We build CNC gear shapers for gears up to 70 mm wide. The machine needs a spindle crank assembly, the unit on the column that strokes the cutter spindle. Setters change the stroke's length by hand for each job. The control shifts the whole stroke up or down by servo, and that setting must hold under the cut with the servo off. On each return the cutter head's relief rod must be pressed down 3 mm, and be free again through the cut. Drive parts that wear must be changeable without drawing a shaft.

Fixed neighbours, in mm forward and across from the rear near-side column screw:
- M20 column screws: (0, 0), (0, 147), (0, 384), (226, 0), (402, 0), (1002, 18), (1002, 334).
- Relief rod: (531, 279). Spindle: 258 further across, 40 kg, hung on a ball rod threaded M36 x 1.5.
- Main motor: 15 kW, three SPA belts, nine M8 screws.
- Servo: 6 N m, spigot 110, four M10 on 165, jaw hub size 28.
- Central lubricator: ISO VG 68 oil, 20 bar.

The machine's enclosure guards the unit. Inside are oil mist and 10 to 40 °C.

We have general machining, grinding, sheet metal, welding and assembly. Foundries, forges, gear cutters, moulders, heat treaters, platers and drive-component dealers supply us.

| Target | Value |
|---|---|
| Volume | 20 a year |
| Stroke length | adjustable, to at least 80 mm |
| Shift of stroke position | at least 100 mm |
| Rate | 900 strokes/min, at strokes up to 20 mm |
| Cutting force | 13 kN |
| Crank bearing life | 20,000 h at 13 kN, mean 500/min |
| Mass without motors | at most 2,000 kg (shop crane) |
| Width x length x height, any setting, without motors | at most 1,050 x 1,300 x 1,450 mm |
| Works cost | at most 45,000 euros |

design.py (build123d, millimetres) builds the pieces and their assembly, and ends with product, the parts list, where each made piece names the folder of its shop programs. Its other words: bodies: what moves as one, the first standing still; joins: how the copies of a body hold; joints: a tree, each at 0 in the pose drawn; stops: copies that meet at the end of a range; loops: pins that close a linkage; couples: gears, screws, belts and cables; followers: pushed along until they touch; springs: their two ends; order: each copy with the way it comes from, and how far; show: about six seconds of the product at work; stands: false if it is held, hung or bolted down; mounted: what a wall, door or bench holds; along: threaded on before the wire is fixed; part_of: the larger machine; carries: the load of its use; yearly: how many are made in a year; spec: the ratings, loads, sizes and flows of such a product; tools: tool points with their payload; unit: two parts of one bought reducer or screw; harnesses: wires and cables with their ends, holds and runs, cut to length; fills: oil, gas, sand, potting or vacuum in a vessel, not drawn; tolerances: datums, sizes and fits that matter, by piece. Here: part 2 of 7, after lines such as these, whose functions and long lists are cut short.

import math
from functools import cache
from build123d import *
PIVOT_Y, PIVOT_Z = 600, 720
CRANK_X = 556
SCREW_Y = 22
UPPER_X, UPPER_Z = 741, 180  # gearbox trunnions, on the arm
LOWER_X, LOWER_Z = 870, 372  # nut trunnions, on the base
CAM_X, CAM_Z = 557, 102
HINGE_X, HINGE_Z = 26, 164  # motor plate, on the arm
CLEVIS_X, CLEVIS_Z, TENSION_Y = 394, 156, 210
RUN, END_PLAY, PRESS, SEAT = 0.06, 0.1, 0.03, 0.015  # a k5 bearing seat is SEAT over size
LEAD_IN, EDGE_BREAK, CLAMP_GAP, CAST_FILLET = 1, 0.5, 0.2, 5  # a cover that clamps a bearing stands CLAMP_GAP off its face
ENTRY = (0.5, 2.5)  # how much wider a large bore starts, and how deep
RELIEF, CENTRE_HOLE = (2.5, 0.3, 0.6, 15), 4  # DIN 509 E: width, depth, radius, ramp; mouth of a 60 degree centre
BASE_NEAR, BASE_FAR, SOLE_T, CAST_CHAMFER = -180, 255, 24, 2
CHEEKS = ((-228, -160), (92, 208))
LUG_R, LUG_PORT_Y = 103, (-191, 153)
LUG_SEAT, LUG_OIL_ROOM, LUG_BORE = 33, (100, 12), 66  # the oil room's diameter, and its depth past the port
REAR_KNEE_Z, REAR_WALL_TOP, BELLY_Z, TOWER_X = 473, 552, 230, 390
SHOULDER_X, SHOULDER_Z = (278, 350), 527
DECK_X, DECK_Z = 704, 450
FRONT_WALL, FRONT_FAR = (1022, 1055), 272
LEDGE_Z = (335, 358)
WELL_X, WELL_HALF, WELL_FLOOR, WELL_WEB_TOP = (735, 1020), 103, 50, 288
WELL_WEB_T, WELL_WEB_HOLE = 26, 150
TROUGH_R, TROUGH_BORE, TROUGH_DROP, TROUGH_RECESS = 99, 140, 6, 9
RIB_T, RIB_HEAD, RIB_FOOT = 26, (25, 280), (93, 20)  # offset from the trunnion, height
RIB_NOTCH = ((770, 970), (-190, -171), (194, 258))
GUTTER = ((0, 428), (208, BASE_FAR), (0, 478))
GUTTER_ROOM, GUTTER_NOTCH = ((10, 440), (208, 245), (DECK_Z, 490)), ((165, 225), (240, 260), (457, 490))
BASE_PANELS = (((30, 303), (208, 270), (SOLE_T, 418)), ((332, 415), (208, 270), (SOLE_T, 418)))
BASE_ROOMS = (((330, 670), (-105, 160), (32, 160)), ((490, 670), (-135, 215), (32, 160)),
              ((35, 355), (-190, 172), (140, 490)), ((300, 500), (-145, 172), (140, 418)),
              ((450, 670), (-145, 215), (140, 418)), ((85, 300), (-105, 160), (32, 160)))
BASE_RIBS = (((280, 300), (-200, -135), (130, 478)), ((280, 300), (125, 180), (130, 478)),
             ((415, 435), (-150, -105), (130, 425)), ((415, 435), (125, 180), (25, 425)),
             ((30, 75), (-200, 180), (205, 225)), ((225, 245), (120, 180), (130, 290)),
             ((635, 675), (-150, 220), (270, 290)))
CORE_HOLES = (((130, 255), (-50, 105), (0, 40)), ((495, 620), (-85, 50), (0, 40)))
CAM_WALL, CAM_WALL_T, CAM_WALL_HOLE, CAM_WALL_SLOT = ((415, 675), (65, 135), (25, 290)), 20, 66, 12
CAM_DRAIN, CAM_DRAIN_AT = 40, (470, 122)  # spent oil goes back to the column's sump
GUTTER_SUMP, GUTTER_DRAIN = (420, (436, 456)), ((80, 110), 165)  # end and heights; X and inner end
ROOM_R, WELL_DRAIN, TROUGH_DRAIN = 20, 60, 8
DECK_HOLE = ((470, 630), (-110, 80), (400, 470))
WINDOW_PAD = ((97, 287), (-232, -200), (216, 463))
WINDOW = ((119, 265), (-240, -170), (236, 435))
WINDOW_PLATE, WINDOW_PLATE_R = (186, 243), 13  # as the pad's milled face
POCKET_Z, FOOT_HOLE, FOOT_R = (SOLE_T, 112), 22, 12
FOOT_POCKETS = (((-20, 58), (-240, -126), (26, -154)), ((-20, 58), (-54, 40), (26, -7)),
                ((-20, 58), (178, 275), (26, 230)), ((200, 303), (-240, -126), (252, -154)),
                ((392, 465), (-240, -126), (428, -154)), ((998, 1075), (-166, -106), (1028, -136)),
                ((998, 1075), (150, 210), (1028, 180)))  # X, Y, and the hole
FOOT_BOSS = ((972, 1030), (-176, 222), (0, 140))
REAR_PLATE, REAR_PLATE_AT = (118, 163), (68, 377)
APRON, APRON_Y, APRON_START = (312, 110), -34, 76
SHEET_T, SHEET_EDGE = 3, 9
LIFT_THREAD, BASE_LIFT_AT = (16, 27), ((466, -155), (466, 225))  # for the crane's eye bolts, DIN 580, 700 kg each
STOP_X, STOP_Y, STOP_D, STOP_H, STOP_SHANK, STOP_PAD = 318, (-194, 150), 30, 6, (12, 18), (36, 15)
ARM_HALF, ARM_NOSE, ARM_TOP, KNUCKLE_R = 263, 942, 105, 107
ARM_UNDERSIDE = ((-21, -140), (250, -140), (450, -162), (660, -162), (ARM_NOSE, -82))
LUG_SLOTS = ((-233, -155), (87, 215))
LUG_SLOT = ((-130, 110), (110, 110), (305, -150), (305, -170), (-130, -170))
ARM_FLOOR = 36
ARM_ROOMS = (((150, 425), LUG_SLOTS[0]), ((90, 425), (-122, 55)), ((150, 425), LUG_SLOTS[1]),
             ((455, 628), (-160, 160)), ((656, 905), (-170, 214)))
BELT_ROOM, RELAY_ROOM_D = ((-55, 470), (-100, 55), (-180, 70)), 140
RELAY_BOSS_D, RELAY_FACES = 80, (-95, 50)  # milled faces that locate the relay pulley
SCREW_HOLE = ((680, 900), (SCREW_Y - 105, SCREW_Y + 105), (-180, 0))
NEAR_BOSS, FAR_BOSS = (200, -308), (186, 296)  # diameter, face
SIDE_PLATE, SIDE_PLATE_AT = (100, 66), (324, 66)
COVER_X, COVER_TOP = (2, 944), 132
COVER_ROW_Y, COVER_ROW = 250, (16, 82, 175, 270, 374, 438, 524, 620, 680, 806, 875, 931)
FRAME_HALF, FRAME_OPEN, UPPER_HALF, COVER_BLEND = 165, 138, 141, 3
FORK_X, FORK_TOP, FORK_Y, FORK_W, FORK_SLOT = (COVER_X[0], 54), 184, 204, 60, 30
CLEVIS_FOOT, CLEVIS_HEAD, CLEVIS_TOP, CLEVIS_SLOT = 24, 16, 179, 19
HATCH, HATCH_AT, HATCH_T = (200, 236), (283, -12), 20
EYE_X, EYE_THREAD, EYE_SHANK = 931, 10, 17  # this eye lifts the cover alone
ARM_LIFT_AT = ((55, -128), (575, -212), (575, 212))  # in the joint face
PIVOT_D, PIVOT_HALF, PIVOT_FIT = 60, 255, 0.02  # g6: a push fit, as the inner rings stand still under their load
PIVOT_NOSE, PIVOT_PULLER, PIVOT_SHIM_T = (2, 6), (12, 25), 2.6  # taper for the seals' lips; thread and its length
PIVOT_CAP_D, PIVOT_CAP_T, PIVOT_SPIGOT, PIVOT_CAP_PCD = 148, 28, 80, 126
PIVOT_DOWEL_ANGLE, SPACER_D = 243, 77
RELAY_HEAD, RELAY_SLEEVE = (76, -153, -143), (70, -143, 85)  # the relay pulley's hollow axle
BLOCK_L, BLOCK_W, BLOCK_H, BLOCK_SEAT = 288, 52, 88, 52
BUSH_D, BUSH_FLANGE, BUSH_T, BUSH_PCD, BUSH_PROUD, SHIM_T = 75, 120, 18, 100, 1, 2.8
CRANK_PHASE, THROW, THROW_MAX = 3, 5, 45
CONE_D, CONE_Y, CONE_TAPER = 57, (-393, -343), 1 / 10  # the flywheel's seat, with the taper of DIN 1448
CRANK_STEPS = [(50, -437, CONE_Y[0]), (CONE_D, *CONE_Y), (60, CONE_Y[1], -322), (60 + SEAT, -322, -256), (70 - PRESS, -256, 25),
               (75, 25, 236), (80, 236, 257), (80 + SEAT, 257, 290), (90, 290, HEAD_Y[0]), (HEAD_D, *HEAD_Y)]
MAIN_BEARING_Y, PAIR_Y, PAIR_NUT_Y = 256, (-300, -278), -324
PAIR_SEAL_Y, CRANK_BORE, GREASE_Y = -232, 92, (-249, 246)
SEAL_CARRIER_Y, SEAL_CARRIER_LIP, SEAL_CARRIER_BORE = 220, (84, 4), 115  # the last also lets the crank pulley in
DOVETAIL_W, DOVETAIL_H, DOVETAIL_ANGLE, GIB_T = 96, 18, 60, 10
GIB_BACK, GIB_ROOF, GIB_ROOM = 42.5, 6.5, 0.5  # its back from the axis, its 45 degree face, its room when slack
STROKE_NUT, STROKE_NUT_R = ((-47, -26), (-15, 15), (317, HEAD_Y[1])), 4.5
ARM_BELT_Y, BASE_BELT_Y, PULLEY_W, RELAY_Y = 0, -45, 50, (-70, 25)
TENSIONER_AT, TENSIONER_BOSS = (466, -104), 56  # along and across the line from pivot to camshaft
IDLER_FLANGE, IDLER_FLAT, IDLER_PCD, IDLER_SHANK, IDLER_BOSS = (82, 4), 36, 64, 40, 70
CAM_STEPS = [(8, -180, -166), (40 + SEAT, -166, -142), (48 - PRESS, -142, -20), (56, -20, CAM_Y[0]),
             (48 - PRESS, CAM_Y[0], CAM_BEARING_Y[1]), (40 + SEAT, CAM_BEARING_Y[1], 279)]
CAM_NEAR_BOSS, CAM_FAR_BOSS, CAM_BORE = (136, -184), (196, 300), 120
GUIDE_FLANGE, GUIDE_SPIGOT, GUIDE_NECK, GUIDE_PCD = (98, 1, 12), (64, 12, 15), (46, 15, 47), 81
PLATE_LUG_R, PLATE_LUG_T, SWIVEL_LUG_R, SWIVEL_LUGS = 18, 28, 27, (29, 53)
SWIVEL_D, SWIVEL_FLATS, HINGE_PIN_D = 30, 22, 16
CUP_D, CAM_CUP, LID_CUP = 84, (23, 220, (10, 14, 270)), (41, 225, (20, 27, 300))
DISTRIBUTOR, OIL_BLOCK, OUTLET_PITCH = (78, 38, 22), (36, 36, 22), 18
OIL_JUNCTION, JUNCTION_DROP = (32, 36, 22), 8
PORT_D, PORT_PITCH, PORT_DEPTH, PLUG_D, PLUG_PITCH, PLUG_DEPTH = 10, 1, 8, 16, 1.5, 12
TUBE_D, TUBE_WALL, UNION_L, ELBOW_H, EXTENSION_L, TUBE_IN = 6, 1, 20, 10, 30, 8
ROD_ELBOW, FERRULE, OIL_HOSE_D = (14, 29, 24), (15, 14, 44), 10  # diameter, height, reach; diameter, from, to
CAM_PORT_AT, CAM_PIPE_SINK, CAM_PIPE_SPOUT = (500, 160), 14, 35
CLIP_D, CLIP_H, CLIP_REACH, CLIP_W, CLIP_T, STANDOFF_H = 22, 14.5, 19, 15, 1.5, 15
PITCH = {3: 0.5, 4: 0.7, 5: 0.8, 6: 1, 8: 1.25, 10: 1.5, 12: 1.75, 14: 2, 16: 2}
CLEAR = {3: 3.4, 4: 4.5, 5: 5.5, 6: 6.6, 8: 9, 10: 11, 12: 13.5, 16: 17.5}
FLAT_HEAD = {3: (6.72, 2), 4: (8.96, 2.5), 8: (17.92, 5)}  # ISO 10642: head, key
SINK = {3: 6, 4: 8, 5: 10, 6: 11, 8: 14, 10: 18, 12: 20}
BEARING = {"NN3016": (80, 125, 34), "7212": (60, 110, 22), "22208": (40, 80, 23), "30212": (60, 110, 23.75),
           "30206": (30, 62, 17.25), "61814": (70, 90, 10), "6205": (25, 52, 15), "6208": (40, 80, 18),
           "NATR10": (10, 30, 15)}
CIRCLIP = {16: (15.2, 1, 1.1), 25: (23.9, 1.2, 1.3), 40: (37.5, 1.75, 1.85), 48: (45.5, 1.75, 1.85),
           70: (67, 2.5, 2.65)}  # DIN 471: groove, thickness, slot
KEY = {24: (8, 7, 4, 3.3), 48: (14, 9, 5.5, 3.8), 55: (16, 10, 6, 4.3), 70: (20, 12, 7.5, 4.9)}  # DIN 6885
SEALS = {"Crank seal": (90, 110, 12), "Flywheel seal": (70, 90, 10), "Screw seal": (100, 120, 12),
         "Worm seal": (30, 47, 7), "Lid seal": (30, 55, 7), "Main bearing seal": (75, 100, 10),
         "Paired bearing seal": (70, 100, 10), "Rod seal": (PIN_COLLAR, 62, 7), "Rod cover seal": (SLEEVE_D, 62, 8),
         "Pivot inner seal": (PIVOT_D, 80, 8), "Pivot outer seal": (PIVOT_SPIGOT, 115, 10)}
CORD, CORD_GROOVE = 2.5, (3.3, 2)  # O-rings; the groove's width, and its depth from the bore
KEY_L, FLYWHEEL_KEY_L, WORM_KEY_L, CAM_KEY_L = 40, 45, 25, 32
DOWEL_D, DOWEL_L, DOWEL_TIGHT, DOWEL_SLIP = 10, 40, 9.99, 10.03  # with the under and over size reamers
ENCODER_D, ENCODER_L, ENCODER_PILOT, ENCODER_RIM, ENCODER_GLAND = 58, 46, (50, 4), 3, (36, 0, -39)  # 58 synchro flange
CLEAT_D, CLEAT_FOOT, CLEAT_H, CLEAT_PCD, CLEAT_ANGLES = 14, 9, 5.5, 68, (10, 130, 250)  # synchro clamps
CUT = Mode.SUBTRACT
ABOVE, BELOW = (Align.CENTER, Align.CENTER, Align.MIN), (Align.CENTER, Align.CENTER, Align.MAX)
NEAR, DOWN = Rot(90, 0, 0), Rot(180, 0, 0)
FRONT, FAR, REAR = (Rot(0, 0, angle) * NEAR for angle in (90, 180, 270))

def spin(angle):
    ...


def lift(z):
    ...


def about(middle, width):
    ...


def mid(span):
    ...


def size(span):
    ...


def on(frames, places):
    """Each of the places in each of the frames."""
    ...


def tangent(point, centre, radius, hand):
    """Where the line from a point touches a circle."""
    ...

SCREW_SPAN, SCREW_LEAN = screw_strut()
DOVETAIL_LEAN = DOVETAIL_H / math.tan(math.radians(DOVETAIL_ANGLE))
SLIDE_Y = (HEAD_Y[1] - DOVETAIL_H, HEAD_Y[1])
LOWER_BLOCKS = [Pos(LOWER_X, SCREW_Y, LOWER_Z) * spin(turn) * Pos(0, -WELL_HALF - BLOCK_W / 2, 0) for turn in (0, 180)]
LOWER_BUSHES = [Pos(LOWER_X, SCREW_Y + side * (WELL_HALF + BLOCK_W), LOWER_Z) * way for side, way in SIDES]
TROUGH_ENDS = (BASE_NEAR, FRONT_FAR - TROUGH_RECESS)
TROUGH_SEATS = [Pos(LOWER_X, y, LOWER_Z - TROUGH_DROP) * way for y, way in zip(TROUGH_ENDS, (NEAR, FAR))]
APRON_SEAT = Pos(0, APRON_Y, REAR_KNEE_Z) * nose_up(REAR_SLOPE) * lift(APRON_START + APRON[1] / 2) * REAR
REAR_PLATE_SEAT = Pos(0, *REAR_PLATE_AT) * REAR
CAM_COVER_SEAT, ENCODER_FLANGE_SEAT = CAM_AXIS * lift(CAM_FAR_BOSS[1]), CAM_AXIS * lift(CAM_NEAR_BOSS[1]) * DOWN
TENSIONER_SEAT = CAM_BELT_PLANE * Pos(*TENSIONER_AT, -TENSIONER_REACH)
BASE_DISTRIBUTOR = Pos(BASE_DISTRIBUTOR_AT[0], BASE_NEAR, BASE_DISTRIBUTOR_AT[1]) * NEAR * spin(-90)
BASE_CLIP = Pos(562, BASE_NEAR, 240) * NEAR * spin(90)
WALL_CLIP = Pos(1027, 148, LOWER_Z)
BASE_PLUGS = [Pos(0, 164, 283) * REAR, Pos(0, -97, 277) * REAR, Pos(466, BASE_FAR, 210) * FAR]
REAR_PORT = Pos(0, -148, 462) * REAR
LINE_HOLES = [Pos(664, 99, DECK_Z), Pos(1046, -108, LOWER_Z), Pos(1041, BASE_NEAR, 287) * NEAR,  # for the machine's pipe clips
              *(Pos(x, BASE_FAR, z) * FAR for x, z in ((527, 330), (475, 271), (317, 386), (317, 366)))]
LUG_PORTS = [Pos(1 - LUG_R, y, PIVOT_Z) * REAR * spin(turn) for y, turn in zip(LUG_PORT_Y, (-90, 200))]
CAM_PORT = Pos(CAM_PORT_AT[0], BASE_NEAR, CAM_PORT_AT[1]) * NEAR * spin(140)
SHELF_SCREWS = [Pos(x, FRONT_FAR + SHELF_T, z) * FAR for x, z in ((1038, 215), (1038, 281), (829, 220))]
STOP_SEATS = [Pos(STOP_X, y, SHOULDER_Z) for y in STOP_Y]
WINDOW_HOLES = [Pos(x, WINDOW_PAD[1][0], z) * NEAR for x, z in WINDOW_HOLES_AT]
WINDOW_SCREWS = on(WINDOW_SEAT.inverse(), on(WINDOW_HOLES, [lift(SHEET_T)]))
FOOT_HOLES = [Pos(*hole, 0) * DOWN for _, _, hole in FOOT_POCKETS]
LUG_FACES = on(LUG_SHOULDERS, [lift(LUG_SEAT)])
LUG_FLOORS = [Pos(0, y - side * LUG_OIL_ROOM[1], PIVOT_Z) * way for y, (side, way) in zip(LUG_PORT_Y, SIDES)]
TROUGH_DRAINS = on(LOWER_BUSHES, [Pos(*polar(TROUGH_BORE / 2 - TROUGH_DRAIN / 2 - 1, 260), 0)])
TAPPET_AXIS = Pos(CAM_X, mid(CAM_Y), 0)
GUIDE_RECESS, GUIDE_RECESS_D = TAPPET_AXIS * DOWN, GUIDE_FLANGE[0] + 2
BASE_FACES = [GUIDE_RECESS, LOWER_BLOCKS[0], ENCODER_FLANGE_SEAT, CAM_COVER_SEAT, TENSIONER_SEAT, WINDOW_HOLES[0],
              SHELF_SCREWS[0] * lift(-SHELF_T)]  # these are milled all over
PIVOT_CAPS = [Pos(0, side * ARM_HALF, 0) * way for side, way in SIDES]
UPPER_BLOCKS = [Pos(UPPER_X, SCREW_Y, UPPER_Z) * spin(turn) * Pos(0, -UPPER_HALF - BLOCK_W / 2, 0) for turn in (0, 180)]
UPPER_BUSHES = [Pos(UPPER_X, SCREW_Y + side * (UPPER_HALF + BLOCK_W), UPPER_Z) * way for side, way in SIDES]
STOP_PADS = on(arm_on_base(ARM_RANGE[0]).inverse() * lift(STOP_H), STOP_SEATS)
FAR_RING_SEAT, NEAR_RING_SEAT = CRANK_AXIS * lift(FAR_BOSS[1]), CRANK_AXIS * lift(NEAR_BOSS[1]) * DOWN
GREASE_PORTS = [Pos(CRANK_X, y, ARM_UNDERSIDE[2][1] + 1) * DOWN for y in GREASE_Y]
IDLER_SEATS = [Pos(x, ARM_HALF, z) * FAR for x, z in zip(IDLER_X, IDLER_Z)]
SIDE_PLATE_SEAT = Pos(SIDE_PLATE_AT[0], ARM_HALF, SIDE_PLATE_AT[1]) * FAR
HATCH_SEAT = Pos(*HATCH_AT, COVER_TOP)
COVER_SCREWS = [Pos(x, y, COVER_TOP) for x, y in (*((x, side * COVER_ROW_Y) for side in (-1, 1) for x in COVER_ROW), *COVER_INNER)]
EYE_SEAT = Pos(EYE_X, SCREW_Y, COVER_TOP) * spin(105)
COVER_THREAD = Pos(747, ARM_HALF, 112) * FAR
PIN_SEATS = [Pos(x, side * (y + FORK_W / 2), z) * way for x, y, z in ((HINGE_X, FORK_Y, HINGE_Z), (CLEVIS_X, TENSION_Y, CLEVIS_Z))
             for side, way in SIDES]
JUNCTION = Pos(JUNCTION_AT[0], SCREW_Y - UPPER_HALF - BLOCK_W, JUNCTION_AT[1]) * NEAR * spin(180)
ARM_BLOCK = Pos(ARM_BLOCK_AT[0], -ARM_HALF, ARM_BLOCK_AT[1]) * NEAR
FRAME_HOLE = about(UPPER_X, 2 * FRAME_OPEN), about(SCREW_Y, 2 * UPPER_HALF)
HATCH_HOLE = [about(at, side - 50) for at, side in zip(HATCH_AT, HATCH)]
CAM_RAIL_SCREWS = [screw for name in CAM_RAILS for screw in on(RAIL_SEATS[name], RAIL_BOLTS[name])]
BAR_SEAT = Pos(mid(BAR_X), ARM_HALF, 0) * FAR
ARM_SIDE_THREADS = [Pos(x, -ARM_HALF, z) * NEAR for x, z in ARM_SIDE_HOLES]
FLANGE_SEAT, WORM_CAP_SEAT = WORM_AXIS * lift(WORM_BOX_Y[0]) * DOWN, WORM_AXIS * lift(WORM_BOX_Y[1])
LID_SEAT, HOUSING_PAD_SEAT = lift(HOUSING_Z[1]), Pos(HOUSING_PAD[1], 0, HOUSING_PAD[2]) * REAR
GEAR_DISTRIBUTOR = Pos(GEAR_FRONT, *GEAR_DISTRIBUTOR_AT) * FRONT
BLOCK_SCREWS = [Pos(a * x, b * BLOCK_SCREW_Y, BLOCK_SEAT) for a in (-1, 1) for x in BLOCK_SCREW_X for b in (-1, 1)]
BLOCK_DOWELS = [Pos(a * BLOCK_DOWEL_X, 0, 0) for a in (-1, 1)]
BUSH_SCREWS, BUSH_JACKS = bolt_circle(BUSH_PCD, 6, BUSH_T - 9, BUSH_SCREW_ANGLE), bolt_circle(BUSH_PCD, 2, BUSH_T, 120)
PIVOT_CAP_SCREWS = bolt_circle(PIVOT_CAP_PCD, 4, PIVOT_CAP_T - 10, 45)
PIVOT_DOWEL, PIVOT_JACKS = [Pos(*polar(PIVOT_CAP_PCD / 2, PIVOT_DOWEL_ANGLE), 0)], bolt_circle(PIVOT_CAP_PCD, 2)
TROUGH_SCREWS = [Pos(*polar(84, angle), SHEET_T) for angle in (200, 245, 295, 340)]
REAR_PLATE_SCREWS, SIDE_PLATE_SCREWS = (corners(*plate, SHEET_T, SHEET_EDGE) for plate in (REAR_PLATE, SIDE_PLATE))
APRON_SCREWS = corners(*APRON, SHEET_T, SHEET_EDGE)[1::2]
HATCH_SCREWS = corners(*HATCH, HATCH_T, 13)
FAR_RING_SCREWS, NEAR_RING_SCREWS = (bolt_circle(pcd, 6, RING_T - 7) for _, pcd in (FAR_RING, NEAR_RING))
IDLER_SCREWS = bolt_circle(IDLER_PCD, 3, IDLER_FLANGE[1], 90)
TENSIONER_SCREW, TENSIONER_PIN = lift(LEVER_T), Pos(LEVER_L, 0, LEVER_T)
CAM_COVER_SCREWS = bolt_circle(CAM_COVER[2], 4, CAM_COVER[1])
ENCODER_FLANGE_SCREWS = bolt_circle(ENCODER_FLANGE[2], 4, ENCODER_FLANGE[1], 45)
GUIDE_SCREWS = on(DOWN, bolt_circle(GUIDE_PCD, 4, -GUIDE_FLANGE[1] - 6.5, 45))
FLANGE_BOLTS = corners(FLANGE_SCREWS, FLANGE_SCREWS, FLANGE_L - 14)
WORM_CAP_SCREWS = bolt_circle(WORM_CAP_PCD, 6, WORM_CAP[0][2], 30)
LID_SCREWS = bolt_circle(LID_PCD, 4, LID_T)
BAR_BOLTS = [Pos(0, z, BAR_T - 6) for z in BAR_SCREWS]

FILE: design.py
CLIP_SCREW = Pos(CLIP_REACH, 0, 2 * CLIP_T)
CLIP_AXIS = lift(CLIP_H) * NEAR
DISTRIBUTOR_SCREWS = [Pos(a * 31, 12, DISTRIBUTOR[2]) for a in (-1, 1)]
OIL_BLOCK_SCREWS = [Pos(a * 11, -12, OIL_BLOCK[2]) for a in (-1, 1)]
JUNCTION_SCREW = Pos(0, -10, OIL_JUNCTION[2] - 7)
JUNCTION_THREAD = UPPER_BLOCKS[0].inverse() * JUNCTION * JUNCTION_SCREW
BASE_THREADS = (  # places, thread, length of the screw
    ([*on(TROUGH_SEATS, TROUGH_SCREWS), *on(APRON_SEAT, APRON_SCREWS)], 5, 12),
    (on(REAR_PLATE_SEAT, REAR_PLATE_SCREWS), 4, 10),
    (on(BASE_DISTRIBUTOR, DISTRIBUTOR_SCREWS), 5, 30),
    ([*WINDOW_HOLES, *LINE_HOLES, *on([BASE_CLIP, WALL_CLIP], [CLIP_SCREW])], 6, 10),
    ([*on(ENCODER_FLANGE_SEAT, ENCODER_FLANGE_SCREWS), *on(TAPPET_AXIS, GUIDE_SCREWS)], 6, 16),
    (on(CAM_COVER_SEAT, CAM_COVER_SCREWS), 6, 20),
    (SHELF_SCREWS, 8, 20),
    ([TENSIONER_SEAT * TENSIONER_SCREW], 12, 40),
    ([Pos(*at, DECK_Z) for at in BASE_LIFT_AT], *LIFT_THREAD))
HOUSING_THREADS = ((on(FLANGE_SEAT, FLANGE_BOLTS), 8, 120), (on(WORM_CAP_SEAT, WORM_CAP_SCREWS), 8, 55),
                   (on(LID_SEAT, LID_SCREWS), 6, 20), (on(GEAR_DISTRIBUTOR, DISTRIBUTOR_SCREWS), 5, 30))
ARM_THREADS = (
    (COVER_SCREWS, 8, 40),
    (on(PIVOT_CAPS, PIVOT_CAP_SCREWS), 8, 35),
    ([*on(FAR_RING_SEAT, FAR_RING_SCREWS), *on(NEAR_RING_SEAT, NEAR_RING_SCREWS)], 6, 20),
    ([*on(IDLER_SEATS, IDLER_SCREWS), *on(BAR_SEAT, BAR_BOLTS)], 6, 16),
    ([*ARM_SIDE_THREADS, *on(SIDE_PLATE_SEAT, SIDE_PLATE_SCREWS)], 5, 12),
    ([CAM_RAIL_SCREWS[0], *CAM_RAIL_SCREWS[2:]], 4, 12),
    (on(ARM_BLOCK, OIL_BLOCK_SCREWS), 5, 30),
    ([Pos(*at, ARM_TOP) for at in ARM_LIFT_AT], *LIFT_THREAD))


def ports(box, outlets):
    """An oil block's ports: its outlets, then its two ends."""
    length, width, height = box
    return [*(Pos(x, width / 2, height / 2) * FAR for x in outlets), Pos(-length / 2, 0, height / 2) * REAR,
            Pos(length / 2, 0, height / 2) * FRONT]


DISTRIBUTOR_PORTS = [*ports(DISTRIBUTOR, (-OUTLET_PITCH, 0, OUTLET_PITCH)),
                     Pos(OUTLET_PITCH, -DISTRIBUTOR[1] / 2, DISTRIBUTOR[2] / 2) * NEAR]
OIL_BLOCK_PORTS = ports(OIL_BLOCK, (0,))
JUNCTION_PORTS = on(Pos(0, JUNCTION_DROP, 0), [lift(OIL_JUNCTION[2]), *ports(OIL_JUNCTION, ())])
OUTLETS = {"Oil union": lift(UNION_L), "Metering union": lift(UNION_L), "Oil elbow": Pos(UNION_L, 0, ELBOW_H) * FRONT,
           "Banjo elbow": Pos(UNION_L, 0, ELBOW_H) * FRONT,
           "Hose ferrule": lift(FERRULE[2]), "Rod elbow": Pos(ROD_ELBOW[2], 0, ROD_ELBOW[1]) * FRONT}


def encoder_on(cup):
    top, turn, _ = cup
    return lift(top) * spin(turn) * DOWN


def cup_window(cup):
    _, _, (_, z, angle) = cup
    return spin(angle) * Pos(CUP_D / 2, 0, z) * FRONT


def cleats_on(cup):
    """The tops of the three synchro clamps."""
    return [spin(angle) * Pos(CLEAT_PCD / 2, 0, cup[0] + CLEAT_H) for angle in CLEAT_ANGLES]


# ---- Features, for use inside BuildPart
def across(axis, span):
    """The sketch plane of a feature that runs along the axis over the span."""
    low, high = sorted(span)
    return {"x": Plane.YZ.offset(low), "y": Plane.XZ.offset(-high), "z": Plane.XY.offset(low)}[axis]


def prism(axis, span, points, radius=0, mode=Mode.ADD):
    plane = across(axis, span)
    with BuildSketch(plane) as outline:
        Polygon(*points, align=None)
        if radius:
            fillet(outline.vertices(), radius)
    extrude(outline.sketch, amount=size(span), dir=plane.z_dir, mode=mode)


def block(x, y, z, radius=0, axis="z", mode=Mode.ADD):
    """A box; its edges along the axis are rounded."""
    span, (a0, a1), (b0, b1) = {"x": (x, y, z), "y": (y, x, z), "z": (z, x, y)}[axis]
    prism(axis, span, [(a0, b0), (a1, b0), (a1, b1), (a0, b1)], radius, mode)


def barrel(axis, span, diameter, centre=(0, 0), mode=Mode.ADD):
    with BuildSketch(across(axis, span)) as outline:
        with Locations(centre):
            Circle(diameter / 2)
    extrude(outline.sketch, amount=size(span), mode=mode)


def slots(axis, span, width, *runs):
    """Round-ended slots, each between two points, cut along the axis."""
    with BuildSketch(across(axis, span)) as outline:
        for start, end in runs:
            with Locations((Vector(start) + Vector(end)) / 2):
                SlotCenterToCenter(math.dist(start, end), width, math.degrees(math.atan2(end[1] - start[1], end[0] - start[0])))
    extrude(outline.sketch, amount=size(span), mode=CUT)


def sector(radii, half, span, middle=0, mode=Mode.ADD):
    with BuildSketch(Plane.XZ.rotated((0, 0, middle - half))) as section:
        with Locations((mid(radii), mid(span))):
            Rectangle(size(radii), size(span))
    revolve(section.sketch, Axis.Z, 2 * half, mode=mode)


def turned(points, mode=Mode.ADD, rounded=(), radius=0):
    """A profile of (radius, z), revolved about z; some of its corners may be rounded."""
    with BuildSketch(Plane.XZ) as section:
        Polygon(*points, align=None)
        if rounded:
            fillet([section.vertices().sort_by_distance(corner)[0] for corner in rounded], radius)
    revolve(section.sketch, Axis.Z, mode=mode)


def stepped(steps, edge=0, mode=Mode.ADD):
    """A stepped shaft or bore along z, both ends chamfered by edge."""
    rim = [(d / 2, z) for d, *span in steps for z in span]
    (r0, z0), (r1, z1) = rim[0], rim[-1]
    if edge:
        rim = [(r0 - edge, z0), (r0, z0 + edge), *rim[1:-1], (r1, z1 - edge), (r1 - edge, z1)]
    turned([(0, z0), *rim, (0, z1)], mode)


def shouldered(steps, edge=LEAD_IN, ground=()):
    """A turned piece with every outer corner chamfered; the steps that are ground end in a relief at their shoulder."""
    points, roots, (width, depth, radius, ramp) = [], [], RELIEF
    for k, (diameter, *span) in enumerate(steps):
        r = diameter / 2
        for z, inward in zip(span, (1, -1)):
            beside = steps[k - inward][0] if 0 <= k - inward < len(steps) else 0
            cut = EDGE_BREAK if beside else edge
            if beside < diameter - 2 * cut:
                corner = [(r - cut, z), (r, z + inward * cut)]
            elif k in ground and beside > diameter + 2 * radius:
                floor = width - depth / math.tan(math.radians(ramp))
                corner = [(r - depth, z), (r - depth, z + inward * floor), (r, z + inward * width)]
                roots.append(corner[0])
            else:
                corner = [(r, z)]
            points += corner[::inward]
    turned([(0, steps[0][1]), *points, (0, steps[-1][2])], rounded=roots, radius=radius)


def centre_holes(*ends):
    with Locations(*ends):
        Cone(0, CENTRE_HOLE / 2, CENTRE_HOLE / 2 * math.sqrt(3), align=BELOW, mode=CUT)


def room(x, y, z, radius=ROOM_R, mode=CUT):
    """A cored room, rounded in all its corners."""
    with BuildPart() as core:
        block(x, y, z, radius)
        fillet(core.edges().filter_by(Plane.XY), radius / 2)
    add(core.part, mode=mode)


def face_at(body, place):
    """The flat face in the plane of a place that lies nearest to it."""
    plane = Plane(place)
    level = body.faces().filter_by(plane).filter_by(lambda face: plane.contains(face.center(), 0.01))
    return level.sort_by_distance(place.position)[0]


def rims(body, *places):
    """The edges of the faces at those places."""
    return ShapeList(dict.fromkeys(edge for place in places for edge in face_at(body, place).edges()))


def drill(places, diameter, depth, align=BELOW):
    with Locations(*places):
        Cylinder(diameter / 2, depth, align=align, mode=CUT)


def seat(places, diameter, depth, edge=LEAD_IN):
    """Bores with a lead-in at the mouth."""
    with BuildPart() as bore:
        turned([(0, -depth), (diameter / 2, -depth), (diameter / 2, -edge), (diameter / 2 + edge, 0), (0, 0)])
    with Locations(*places):
        add(bore.part, mode=CUT)


def entered(places, diameter, depth):
    """Bores that start a little wider, to guide what is pressed in."""
    drill(places, diameter + ENTRY[0], ENTRY[1])
    drill(places, diameter, depth)


def tap(places, thread, length):
    """Tapped holes for screws of that length under the head."""
    depth = math.ceil(length + 1.5 * PITCH[thread])
    with BuildPart() as hole:
        stepped([(round(thread - PITCH[thread] + 0.01, 1), -math.ceil(depth + 3 * PITCH[thread]), -depth), (thread, -depth, 0)])
    with Locations(*places):
        add(hole.part, mode=CUT)


def clear(places, thread, depth, sink=0):
    """Clearance holes under the heads, and counterbores over them."""
    drill(places, CLEAR[thread], depth)
    if sink:
        drill(places, SINK[thread], sink, ABOVE)


def countersunk(places, thread, depth, sink=0):
    """Holes for flat heads; the cone runs on by sink over them."""
    with Locations(*on(places, [lift(sink)])):
        CounterSinkHole(CLEAR[thread] / 2, FLAT_HEAD[thread][0] / 2 + sink, depth, counter_sink_angle=90)


def oil_port(places, depth, spot=0, bore=4):
    drill(places, PORT_D, PORT_DEPTH + 2)
    drill(places, PORT_D - PORT_PITCH, PORT_DEPTH + 4)
    drill(places, bore, depth)
    if spot:
        drill(places, 18, spot, ABOVE)


def plug_port(places, bore, depth):
    drill(places, PLUG_D, PLUG_DEPTH + 3)
    drill(places, PLUG_D - PLUG_PITCH, PLUG_DEPTH + 8)
    drill(places, bore, depth)


def keyseat(shaft, z, length=KEY_L, radius=0):
    width, _, depth, _ = KEY[shaft]
    with BuildPart() as slot:
        with BuildSketch(Plane.YZ.offset(shaft / 2 - depth)), Locations((0, z)):
            SlotOverall(length, width, rotation=90)
        extrude(amount=depth + 1)
        if radius:
            fillet(slot.faces().sort_by(Axis.X)[0].edges(), radius)
    add(slot.part, mode=CUT)


def chamfered_bore(diameter, span, edge=0.5):
    r, (low, high) = diameter / 2, span
    turned([(0, low), (r + edge, low), (r, low + edge), (r, high - edge), (r + edge, high), (0, high)], CUT)


def keyway(shaft, span, radius=0):
    width, _, _, depth = KEY[shaft]
    block((0, shaft / 2 + depth), about(0, width), span, radius, mode=CUT)


def keyed_bore(shaft, span, radius=0):
    chamfered_bore(shaft, span)
    keyway(shaft, span, radius)


def key_at(shaft, z):
    return Pos(shaft / 2 - KEY[shaft][2], 0, z) * Rot(0, 90, 0)


def circlip_groove(shaft, top, centre=(0, 0)):
    groove, _, slot = CIRCLIP[shaft]
    with BuildSketch(Plane.XY.offset(top)) as ring:
        with Locations(centre):
            Circle(shaft / 2 + 1)
            Circle(groove / 2, mode=CUT)
    extrude(ring.sketch, amount=-slot, mode=CUT)


def cord_groove(bore, z):
    """An O-ring's groove in the spigot for that bore."""
    width, depth = CORD_GROOVE
    sector((bore / 2 - depth, bore / 2), 180, about(z, width), 180, CUT)


def hexagon(flats, span, axis="z", centre=(0, 0), mode=Mode.ADD):
    with BuildSketch(across(axis, span)) as outline:
        with Locations(centre):
            RegularPolygon(flats / 2, 6, major_radius=False)
    extrude(outline.sketch, amount=size(span), mode=mode)


def helical_groove(section, radius, lead, heights):
    with BuildPart() as turn:
        with BuildLine() as path:
            Helix(lead, lead, radius)
        sweep(section, path.line, is_frenet=True)
    with Locations(*[lift(z) for z in heights]):
        add(turn.part, mode=CUT)


def encoder_seat(cup, spigot):
    """The bore for the encoder's pilot and its coupling, the window, and the clamps' threads."""
    top, _, (window, _, _) = cup
    seat([lift(top)], ENCODER_PILOT[0], top + spigot, EDGE_BREAK)
    drill([cup_window(cup)], window, CUP_D / 2)
    tap(cleats_on(cup), 4, 12)


def dowel_holes(places):
    """Reamed past the dowel's end, and drilled further."""
    drill(places, DOWEL_TIGHT, DOWEL_L / 2 + 1)
    drill(places, DOWEL_D - 0.2, DOWEL_L / 2 + 4)


def trunnion_seats(blocks, bushes):
    drill(bushes, BUSH_D, BLOCK_W + 5)
    tap(on(blocks, BLOCK_SCREWS), 10, 70)
    dowel_holes(on(blocks, BLOCK_DOWELS))
    tap(on(bushes, BUSH_SCREWS[3:]), 8, 25)


# ---- Base
def side_bays(wall, outside):
    """The bays between the splayed ribs, from the well's wall outward."""
    with BuildPart() as bays:
        with BuildSketch(across("y", (wall, outside))) as outline:
            with Locations((DECK_X, SOLE_T)):
                Rectangle(FRONT_WALL[0] - DECK_X, LEDGE_Z[0] - SOLE_T, align=Align.MIN)
            with Locations((LOWER_X, LOWER_Z - TROUGH_DROP)):
                Circle(TROUGH_R, mode=CUT)
            for side in (-1, 1):
                head, foot = ([(x, z) for x in about(LOWER_X + side * offset, RIB_T)] for offset, z in (RIB_HEAD, RIB_FOOT))
                Polygon(*foot, *reversed(head), align=None, mode=CUT)
            fillet(outline.vertices(), CAST_FILLET + 2)
        extrude(amount=size((wall, outside)), dir=(0, -1, 0))
        fillet(bays.edges().filter_by_position(Axis.Y, *about(wall, 1)), CAST_FILLET)
    add(bays.part, mode=CUT)


def cam_pocket_wall():
    """It keeps the cam's oil from the belt; only the camshaft and the oil pipe pass through it."""
    (rear, front), (near, far), heights = CAM_WALL
    with BuildPart() as wall:
        prism("z", heights, [(rear, near), (front, near), (front, near + CAM_WALL_T), (rear + CAM_WALL_T, near + CAM_WALL_T),
                             (rear + CAM_WALL_T, far), (rear, far)], CAST_FILLET)
        barrel("y", (near, far), CAM_WALL_HOLE, (CAM_X, CAM_Z), CUT)
        slots("y", (near, far), CAM_WALL_SLOT, ((CAM_X, CAM_Z), CAM_PORT_AT))
    return wall.part


def gutter_sump():
    """The gutter's floor lies under the deck, and drains through the tower's wall to the rear core hole."""
    (start, _), (inner, outer), _ = GUTTER_ROOM
    (end, heights), ((left, right), mouth) = GUTTER_SUMP, GUTTER_DRAIN
    prism("z", heights, [(start, inner), (left, inner), (left, mouth), (right, mouth), (right, inner), (end, inner), (end, outer),
                         (start, outer)], mode=CUT)

def base_casting():
    tower_y, pivot = (CHEEKS[0][0], CHEEKS[1][1]), (0, PIVOT_Z)
    front_x, front_y = (DECK_X - ROOM_R, FRONT_WALL[1]), (BASE_NEAR, FRONT_FAR)
    core_y = about(SCREW_Y, 2 * (WELL_HALF + BLOCK_W))
    knee, shoulder = (0, REAR_KNEE_Z), (SHOULDER_X[0], SHOULDER_Z)
    web, (rear, front), sill = (WELL_WEB_TOP - WELL_WEB_T, WELL_WEB_TOP), BASE_ROOMS[2][0], GUTTER[2][1]
    with BuildPart() as base:
        # tower with the pivot lugs, deck and gutter
        prism("y", tower_y, [(0, 0), (TOWER_X, 0), (TOWER_X, DECK_Z), (SHOULDER_X[1], SHOULDER_Z), shoulder,
                             tangent(shoulder, pivot, LUG_R, 1), tangent(knee, pivot, LUG_R, -1), knee])
        barrel("y", tower_y, 2 * LUG_R, pivot)
        prism("x", (0, TOWER_X), [(tower_y[0], BELLY_Z), (BASE_NEAR, SOLE_T), (BASE_NEAR, 0), (tower_y[0], 0)], mode=CUT)
        fillet([e for e in base.faces().sort_by(Axis.Y)[0].edges() if e.center().Z > BELLY_Z + 1], CAST_FILLET)
        with BuildSketch(across("y", (BASE_NEAR, BASE_FAR))) as deck:
            Polygon((TOWER_X, 0), (DECK_X, 0), (DECK_X, DECK_Z), (TOWER_X, DECK_Z), align=None)
            fillet(deck.vertices().group_by(Axis.X)[-1].sort_by(Axis.Y)[-1], 10)
        extrude(amount=BASE_FAR - BASE_NEAR)
        block(*GUTTER)
        block(*GUTTER_ROOM, CAST_FILLET, "x", CUT)
        block(*GUTTER_NOTCH, CAST_FILLET, "y", CUT)
        gutter_sump()
        for panel in BASE_PANELS:
            room(*panel, 2 * CAST_FILLET)
        # nut well with its ledges, oil troughs and splayed ribs
        block(front_x, front_y, (0, LEDGE_Z[1]), CAST_FILLET)
        block((front_x[0], DECK_X), (BASE_FAR, FRONT_FAR), (0, LEDGE_Z[1]), mode=CUT)
        block(front_x, core_y, (0, LOWER_Z), CAST_FILLET)
        for wall, outside in zip(core_y, front_y):
            side_bays(wall, outside)
        block(*FOOT_BOSS, 12)
        block(*RIB_NOTCH, mode=CUT)
        block((DECK_X, FRONT_WALL[0]), (TROUGH_ENDS[1], FRONT_FAR), (LOWER_Z - TROUGH_DROP - TROUGH_R - 1, LOWER_Z), mode=CUT)
        drill(LOWER_BUSHES, TROUGH_BORE, 120, ABOVE)
        for storey in ((WELL_FLOOR, web[0]), (web[1], DECK_Z)):
            room(WELL_X, about(SCREW_Y, 2 * WELL_HALF), storey, 15)
        barrel("z", web, WELL_WEB_HOLE, (LOWER_X + (LOWER_Z - mid(web)) * math.tan(math.radians(SCREW_LEAN)), SCREW_Y), CUT)
        drill([Pos(LOWER_X, SCREW_Y, WELL_FLOOR)], WELL_DRAIN, WELL_FLOOR)
        # cored rooms with their ribs, and the openings
        block(*WINDOW_PAD, 15, "y")
        for box in BASE_ROOMS:
            room(*box)
        for rib in BASE_RIBS:
            block(*rib, CAST_FILLET)
        add(cam_pocket_wall())
        barrel("z", CORE_HOLES[0][2], CAM_DRAIN, CAM_DRAIN_AT, CUT)
        for hole in CORE_HOLES:
            block(*hole, ROOM_R, mode=CUT)
        prism("y", (CHEEKS[0][1], CHEEKS[1][0]), [(-LUG_R, REAR_WALL_TOP), (0, REAR_WALL_TOP), (rear, sill), (front, sill),
                                                  (front, PIVOT_Z + LUG_R), (-LUG_R, PIVOT_Z + LUG_R)], mode=CUT)
        fillet([e for e in base.edges().filter_by(GeomType.CIRCLE) if e.center().Z > PIVOT_Z and e.center().Y > BASE_NEAR], 3)
        block(*DECK_HOLE, 10, mode=CUT)
        block(*WINDOW, 8, "y", CUT)
        block((0, 60), *(about(at, side - 36) for at, side in zip(REAR_PLATE_AT, REAR_PLATE)), 12, "x", CUT)
        for x, y, _ in FOOT_POCKETS:
            room(x, y, POCKET_Z, FOOT_R)
        fillet([base.edges().sort_by_distance((0, y, SOLE_T / 2))[0] for y in (BASE_NEAR, BASE_FAR)], FOOT_R)
        # bosses
        barrel("y", (CAM_NEAR_BOSS[1], -130), CAM_NEAR_BOSS[0], (CAM_X, CAM_Z))
        barrel("y", (192, CAM_FAR_BOSS[1]), CAM_FAR_BOSS[0], (CAM_X, CAM_Z))
        with Locations(TENSIONER_SEAT):
            Cylinder(TENSIONER_BOSS / 2, BASE_ROOMS[2][1][1] - TENSIONER_SEAT.position.Y, align=BELOW)
        # the milled faces run out on cast chamfers
        step = base.edges().sort_by_distance((DECK_X, SCREW_Y, LOWER_Z))[0]
        chamfer(rims(base.part, *BASE_FACES) - [step], CAST_CHAMFER)
        for mouths, diameter in (([GUIDE_RECESS], GUIDE_RECESS_D), (on(FOOT_HOLES, [lift(-SOLE_T) * DOWN]), FOOT_HOLE)):
            with Locations(*mouths):
                Cone(diameter / 2, diameter / 2 + CAST_CHAMFER, CAST_CHAMFER, align=BELOW, mode=CUT)
    return base.part


def make_base():
    with BuildPart() as base:
        add(base_casting())
        # bores
        entered([ENCODER_FLANGE_SEAT], BEARING["6208"][1], CAM_STEPS[1][2] - CAM_NEAR_BOSS[1])
        drill([ENCODER_FLANGE_SEAT], 72, 70)
        entered([CAM_COVER_SEAT], CAM_BORE, 112)
        drill(LUG_FACES[:1], LUG_BORE, CHEEKS[1][1] - CHEEKS[0][0])
        entered(LUG_FACES, *SEALS["Pivot outer seal"][1:])
        drill(LUG_FACES, BEARING["30212"][1], LUG_SEAT)
        for face, floor in zip(LUG_FACES, LUG_FLOORS):
            drill([face], LUG_OIL_ROOM[0], (face.position - floor.position).length)
        entered(LUG_FLOORS, SEALS["Pivot inner seal"][1], SEALS["Pivot inner seal"][2] + ENTRY[1])
        drill([GUIDE_RECESS], GUIDE_RECESS_D, GUIDE_FLANGE[2])
        drill([GUIDE_RECESS], GUIDE_SPIGOT[0], GUIDE_NECK[2])
        trunnion_seats(LOWER_BLOCKS, LOWER_BUSHES)
        # small holes
        drill(FOOT_HOLES, FOOT_HOLE, SOLE_T)
        drill(TROUGH_DRAINS, TROUGH_DRAIN, BLOCK_W)
        for holes, thread, length in BASE_THREADS:
            tap(holes, thread, length)
        drill(STOP_SEATS, STOP_SHANK[0], STOP_SHANK[1] + 1)
        drill(STOP_SEATS, STOP_SHANK[0] - 0.2, STOP_SHANK[1] + 4)
        plug_port(BASE_PLUGS, PLUG_D - PLUG_PITCH, 60)
        oil_port([*LUG_PORTS, REAR_PORT], 56)
        oil_port([CAM_PORT], 56, bore=TUBE_D + 0.1)
        drill(LUG_PORTS, 18, 3, ABOVE)
    return base.part


def trough_outline():
    with BuildSketch() as outline:
        Circle(TROUGH_R)
        with Locations((0, LEDGE_Z[1] - LOWER_Z + TROUGH_DROP)):
            Rectangle(3 * TROUGH_R, 2 * TROUGH_R, align=(Align.CENTER, Align.MIN), mode=CUT)
    return outline.sketch


def make_trough_plate():
    with BuildPart() as plate:
        extrude(trough_outline(), amount=SHEET_T)
        clear(TROUGH_SCREWS, 5, SHEET_T)
    return plate.part


def cover_sheet(sizes, holes, screws, thread, radius=3):
    with BuildPart() as plate:
        block(*(about(0, side) for side in sizes), (0, SHEET_T), radius)
        holes(screws, thread, SHEET_T)
    return plate.part


def make_apron():
    return cover_sheet(APRON, clear, APRON_SCREWS, 5)


def make_rear_plate():
    return cover_sheet(REAR_PLATE, countersunk, REAR_PLATE_SCREWS, 4)


def make_side_plate():
    return cover_sheet(SIDE_PLATE, clear, SIDE_PLATE_SCREWS, 5)


def make_window_plate():
    """It comes off to set the cam belt's tensioner."""
    return cover_sheet(WINDOW_PLATE, clear, WINDOW_SCREWS, 6, WINDOW_PLATE_R)


def make_stop_button():
    """A pad under the arm lies flat on it at the lowest swing."""
    with BuildPart() as button:
        shouldered([(STOP_SHANK[0] + PRESS, -STOP_SHANK[1], 0), (STOP_D, 0, STOP_H)], EDGE_BREAK, ground=(0,))
    return button.part


# ---- Swing arm
def swing_arm_casting():
    width, heel = about(0, 2 * ARM_HALF), ARM_UNDERSIDE[0]
    with BuildPart() as rooms:
        for x, y in ARM_ROOMS:
            block(x, y, (-200, ARM_TOP), 15)
        prism("y", width, [*((x, z + ARM_FLOOR) for x, z in ARM_UNDERSIDE), (ARM_NOSE, ARM_TOP + 60), (heel[0], ARM_TOP + 60)], 50,
              Mode.INTERSECT)
        floors = [face for face in rooms.faces() if face.bounding_box().max.Z < 0]
        fillet([edge for edge in rooms.edges() if sum(edge in face.edges() for face in floors) == 1], 2 * CAST_FILLET)
        for slot in LUG_SLOTS:
            prism("y", slot, [(x + ARM_FLOOR, z) for x, z in LUG_SLOT], mode=CUT)
    with BuildPart() as arm:
        # trough with three knuckles
        with BuildSketch(across("y", width)):
            with BuildLine():
                side = Polyline(tangent(heel, (0, 0), KNUCKLE_R, -1), *ARM_UNDERSIDE, (ARM_NOSE, 2 * ARM_TOP), (0, 2 * ARM_TOP),
                                (0, KNUCKLE_R))
                RadiusArc(side @ 1, side @ 0, -KNUCKLE_R)
            make_face()
        extrude(amount=size(width), dir=(0, -1, 0))
        fillet(arm.faces().filter_by(Axis.Y).edges(), 3)
        split(bisect_by=Plane.XY.offset(ARM_TOP), keep=Keep.BOTTOM)
        with BuildSketch(across("y", (LUG_SLOTS[0][1], LUG_SLOTS[1][0]))):
            with Locations((20, 0)):
                Rectangle(2 * KNUCKLE_R, 2 * KNUCKLE_R, align=Align.MAX)
            Circle(KNUCKLE_R, mode=CUT)
        extrude(amount=LUG_SLOTS[1][0] - LUG_SLOTS[0][1], mode=CUT)
        for slot in LUG_SLOTS:
            prism("y", slot, LUG_SLOT, mode=CUT)
        # cored rooms and openings
        add(rooms.part, mode=CUT)
        room(*BELT_ROOM, 2 * CAST_FILLET)
        barrel("y", BELT_ROOM[1], RELAY_ROOM_D, mode=CUT)
        block(*SCREW_HOLE, 40, mode=CUT)
        block(about(SIDE_PLATE_AT[0], SIDE_PLATE[0] - 34), (LUG_SLOTS[1][1], ARM_HALF), about(SIDE_PLATE_AT[1], SIDE_PLATE[1] - 34),
              10, "y", CUT)
        # bosses
        for (diameter, face), wall in zip((NEAR_BOSS, FAR_BOSS), width):
            barrel("y", (wall, face), diameter, (CRANK_X, 0))
            fillet(arm.edges(Select.LAST).filter_by_position(Axis.Y, *about(wall, 1)), 4)
        for span in zip(BELT_ROOM[1], RELAY_FACES):
            barrel("y", span, RELAY_BOSS_D)
        with Locations(*IDLER_SEATS):
            Cylinder(IDLER_BOSS / 2, ARM_HALF - BELT_ROOM[1][1], align=BELOW)
        with Locations(*STOP_PADS):
            Cylinder(STOP_PAD[0] / 2, STOP_PAD[1], align=ABOVE)
        chamfer(rims(arm.part, NEAR_RING_SEAT, FAR_RING_SEAT), CAST_CHAMFER)
    return arm.part


def make_swing_arm():
    _, seal, seal_width = SEALS["Paired bearing seal"]
    with BuildPart() as arm:
        add(swing_arm_casting())
        # edge breaks along the sides and the nose of the joint face
        for way, side, inward in (("x", -ARM_HALF, 1), ("x", ARM_HALF, -1), ("y", ARM_NOSE, -1)):
            corners = [(side, ARM_TOP), (side + inward * EDGE_BREAK, ARM_TOP), (side, ARM_TOP - EDGE_BREAK)]
            prism(way, about(0, 2 * ARM_NOSE), corners, mode=CUT)
        # bores
        seat(IDLER_SEATS, IDLER_SHANK, ARM_HALF)
        entered([NEAR_RING_SEAT], BEARING["7212"][1], PAIR_Y[1] + BEARING["7212"][2] - NEAR_BOSS[1])
        drill([NEAR_RING_SEAT], seal + ENTRY[0], PAIR_SEAL_Y - seal_width - NEAR_BOSS[1])
        drill([NEAR_RING_SEAT], seal, PAIR_SEAL_Y - NEAR_BOSS[1])
        drill([NEAR_RING_SEAT], CRANK_BORE, -NEAR_BOSS[1])
        entered([FAR_RING_SEAT], BEARING["NN3016"][1], FAR_BOSS[1] - SEAL_CARRIER_Y)
        drill([FAR_RING_SEAT], SEAL_CARRIER_BORE, FAR_BOSS[1])
        drill(PIVOT_CAPS, RELAY_SLEEVE[0], ARM_HALF)
        drill(PIVOT_CAPS[:1], RELAY_HEAD[0], ARM_HALF + RELAY_HEAD[2])
        entered(PIVOT_CAPS, PIVOT_SPIGOT, 60)
        # small holes
        for holes, thread, length in ARM_THREADS:
            tap(holes, thread, length)
        dowel_holes(on(PIVOT_CAPS, PIVOT_DOWEL))
        oil_port(GREASE_PORTS, -ARM_UNDERSIDE[2][1], 3, PORT_D - PORT_PITCH)
    return arm.part


def arm_cover_casting():
    with BuildPart() as cover:
        block(COVER_X, about(0, 2 * ARM_HALF), (ARM_TOP, COVER_TOP), 3)
        # trunnion frame, hinge forks and rod clevises
        block(about(UPPER_X, 2 * FRAME_HALF), about(SCREW_Y, 2 * (UPPER_HALF + BLOCK_W)), (COVER_TOP, UPPER_Z), 3)
        block(*FRAME_HOLE, (ARM_TOP, UPPER_Z), 15, mode=CUT)
        for side in (-1, 1):
            block(FORK_X, about(side * FORK_Y, FORK_W), (COVER_TOP, FORK_TOP))
            foot, head = ([(x, z) for x in about(CLEVIS_X, 2 * half)]
                          for half, z in ((CLEVIS_FOOT, COVER_TOP), (CLEVIS_HEAD, CLEVIS_TOP)))
            prism("y", about(side * TENSION_Y, FORK_W), [*foot, *reversed(head)])
        fillet([edge for edge in cover.edges().filter_by(Axis.Y) if edge.center().Z > HINGE_Z and edge.center().X < CRANK_X], 3)
        top = cover.faces().filter_by_position(Axis.Z, *about(COVER_TOP, 1)).sort_by(SortBy.AREA)[-1]
        fillet(top.edges().filter_by_position(Axis.X, COVER_X[0] + 5, COVER_X[1] - 5)
               .filter_by_position(Axis.Y, -COVER_ROW_Y, COVER_ROW_Y), COVER_BLEND)
        block(*HATCH_HOLE, (ARM_TOP, COVER_TOP), 20, mode=CUT)
    return cover.part


def cover_slots():
    """The boxes that take the motor plate's lugs and the tension rods' eyes."""
    return [slot for side in (-1, 1) for slot in (
        (FORK_X, about(side * FORK_Y, FORK_SLOT), (HINGE_Z - PLATE_LUG_R - 4, FORK_TOP)),
        (about(CLEVIS_X, 2 * CLEVIS_FOOT), about(side * TENSION_Y, CLEVIS_SLOT), (COVER_TOP + 4, CLEVIS_TOP)))]


def make_arm_cover():
    with BuildPart() as cover:
        add(arm_cover_casting())
        drill(UPPER_BUSHES, BUSH_FLANGE + 2, 100, ABOVE)  # a scallop under each bush
        for slot in cover_slots():
            block(*slot, mode=CUT)
        # edge breaks: joint face, frame, the top's rim, forks and clevises
        chamfer(rims(cover.part, lift(ARM_TOP), UPPER_BLOCKS[0]), EDGE_BREAK)
        sides = rims(cover.part, *PIVOT_CAPS).filter_by_position(Axis.Z, ARM_TOP + 1, COVER_TOP).filter_by(Axis.Z, reverse=True)
        cheeks = cover.faces().filter_by(Axis.Y).filter_by_position(Axis.X, 0, CRANK_X).edges()
        floors = rims(cover.part, *(Pos(mid(x), mid(y), z[0]) for x, y, z in cover_slots())).filter_by(Axis.Y)
        chamfer([*sides, *floors, *cheeks.filter_by_position(Axis.Z, HINGE_Z - PLATE_LUG_R, FORK_TOP)], EDGE_BREAK)
        trunnion_seats(UPPER_BLOCKS, UPPER_BUSHES)
        drill(PIN_SEATS, HINGE_PIN_D, FORK_W)
        clear(COVER_SCREWS, 8, COVER_TOP - ARM_TOP)
        tap(on(HATCH_SEAT, HATCH_SCREWS), 8, 35)
        tap(CAM_RAIL_SCREWS[1:2], 4, 12)
        tap([COVER_THREAD], 5, 10)
        drill([EYE_SEAT], EYE_THREAD, COVER_TOP - ARM_TOP)
    return cover.part


def make_hatch_lid():
    with BuildPart() as lid:
        block(about(0, HATCH[0]), about(0, HATCH[1]), (0, HATCH_T), 10)
        clear(HATCH_SCREWS, 8, HATCH_T)
    return lid.part


def make_pivot_shaft():
    """It is pushed in from the near side, and drawn out by the thread in that end."""
    radius, (drop, nose) = (PIVOT_D - PIVOT_FIT) / 2, PIVOT_NOSE
    end = [(radius, PIVOT_HALF - nose), (radius - drop, PIVOT_HALF), (0, PIVOT_HALF)]
    with BuildPart() as shaft:
        turned([*((r, -z) for r, z in reversed(end)), *end])
        tap([lift(-PIVOT_HALF) * DOWN], *PIVOT_PULLER)
        centre_holes(lift(PIVOT_HALF))
    return shaft.part


def make_pivot_cap():
    """Its spigot carries the shaft's end and bears on the taper bearing; its flange lies on a shim."""
    reach = ARM_HALF + CHEEKS[0][0] + LUG_SEAT - BEARING["30212"][2]
    with BuildPart() as cap:
        shouldered([(PIVOT_SPIGOT - PRESS, -reach, PIVOT_SHIM_T), (PIVOT_CAP_D, PIVOT_SHIM_T, PIVOT_CAP_T)], 1.5)
        seat([lift(-reach) * DOWN], PIVOT_D + SEAT, reach + PIVOT_HALF - ARM_HALF + CLAMP_GAP)
        clear(PIVOT_CAP_SCREWS, 8, PIVOT_CAP_T, PIVOT_CAP_T)
        drill(PIVOT_DOWEL, DOWEL_SLIP, PIVOT_CAP_T, ABOVE)
        drill(PIVOT_JACKS, 8, PIVOT_CAP_T, ABOVE)
        drill([lift(PIVOT_CAP_T)], 4, 5)
    return cap.part


def make_pivot_shim():
    """Ground to fit: the near one centres the arm on the lugs, the far one gives the taper bearings 0.03 to 0.05 of preload."""
    with BuildPart() as shim:
        barrel("z", (0, PIVOT_SHIM_T), PIVOT_CAP_D)
        barrel("z", (0, PIVOT_SHIM_T), PIVOT_SPIGOT + 1, mode=CUT)
        clear(PIVOT_CAP_SCREWS, 8, PIVOT_CAP_T)
        drill(PIVOT_DOWEL, CLEAR[DOWEL_D], PIVOT_SHIM_T, ABOVE)
    return shim.part


def sleeve(outside, bore, length):
    with BuildPart() as ring:
        stepped([(outside, 0, length)], 0.5)
        chamfered_bore(bore, (0, length))
    return ring.part


def make_pivot_spacer():
    return sleeve(PIVOT_SPIGOT - RUN, PIVOT_D + 0.1, -CHEEKS[0][0] - CHEEKS[1][1])


def make_relay_sleeve():
    """It holds the relay pulley and its spacers in the arm, in line for the pivot shaft; only its head is pressed in."""
    (head, *seated), (shank, *span) = RELAY_HEAD, RELAY_SLEEVE
    relief = 2 * size(seated)  # the bore is relieved where the press fit closes it
    with BuildPart() as axle:
        shouldered([(head + 2 * PRESS, *seated), (shank - PIVOT_FIT, *span)], ground=(1,))
        chamfered_bore(PIVOT_D + SEAT, (seated[0] + relief, span[1]), LEAD_IN)
        drill([lift(seated[0]) * DOWN], PIVOT_D + SEAT + 2 * LEAD_IN, relief)
    return axle.part


def make_relay_spacer():
    return sleeve(SPACER_D, RELAY_SLEEVE[0] + 0.1, RELAY_FACES[1] - RELAY_Y[1] - END_PLAY)


# ---- Crank drive
def dovetail(inset=0, play=0):
    """The dovetail's section, narrowed by inset on the gib's side."""
    left, right = (DOVETAIL_W - play) / 2 - inset, (DOVETAIL_W - play) / 2
    return [(-left, SLIDE_Y[0]), (right, SLIDE_Y[0]), (right - DOVETAIL_LEAN, SLIDE_Y[1]), (DOVETAIL_LEAN - left, SLIDE_Y[1])]


def head_way():
    """The slide's dovetail, and the room for the gib under its 45 degree lip."""
    (floor, face), (_, foot, top, _), wall = SLIDE_Y, dovetail(), -GIB_BACK - GIB_ROOM
    return [(wall, floor), foot, top, (GIB_ROOF - GIB_BACK, face), (wall, face - GIB_ROOF - GIB_ROOM)]


def cone_radius(y):
    return (CONE_D - CONE_TAPER * (CONE_Y[1] - y)) / 2


def crankshaft_blank():
    with BuildPart() as blank:
        shouldered(CRANK_STEPS, 1.5, ground=(0, 3, 4, 5, 7, 8))
        turned([*((cone_radius(y), y) for y in CONE_Y), (CONE_D, CONE_Y[0])], CUT)
        circlip_groove(70, ARM_BELT_Y - PULLEY_W / 2)
    return blank.part


def stroke_nut_room():
    """The box in the crank head whose ends stop the stroke nut."""
    (back, front), width, (floor, _) = STROKE_NUT
    return (back, front + THROW_MAX), about(0, size(width) + 2), (floor - 1, SLIDE_Y[0])
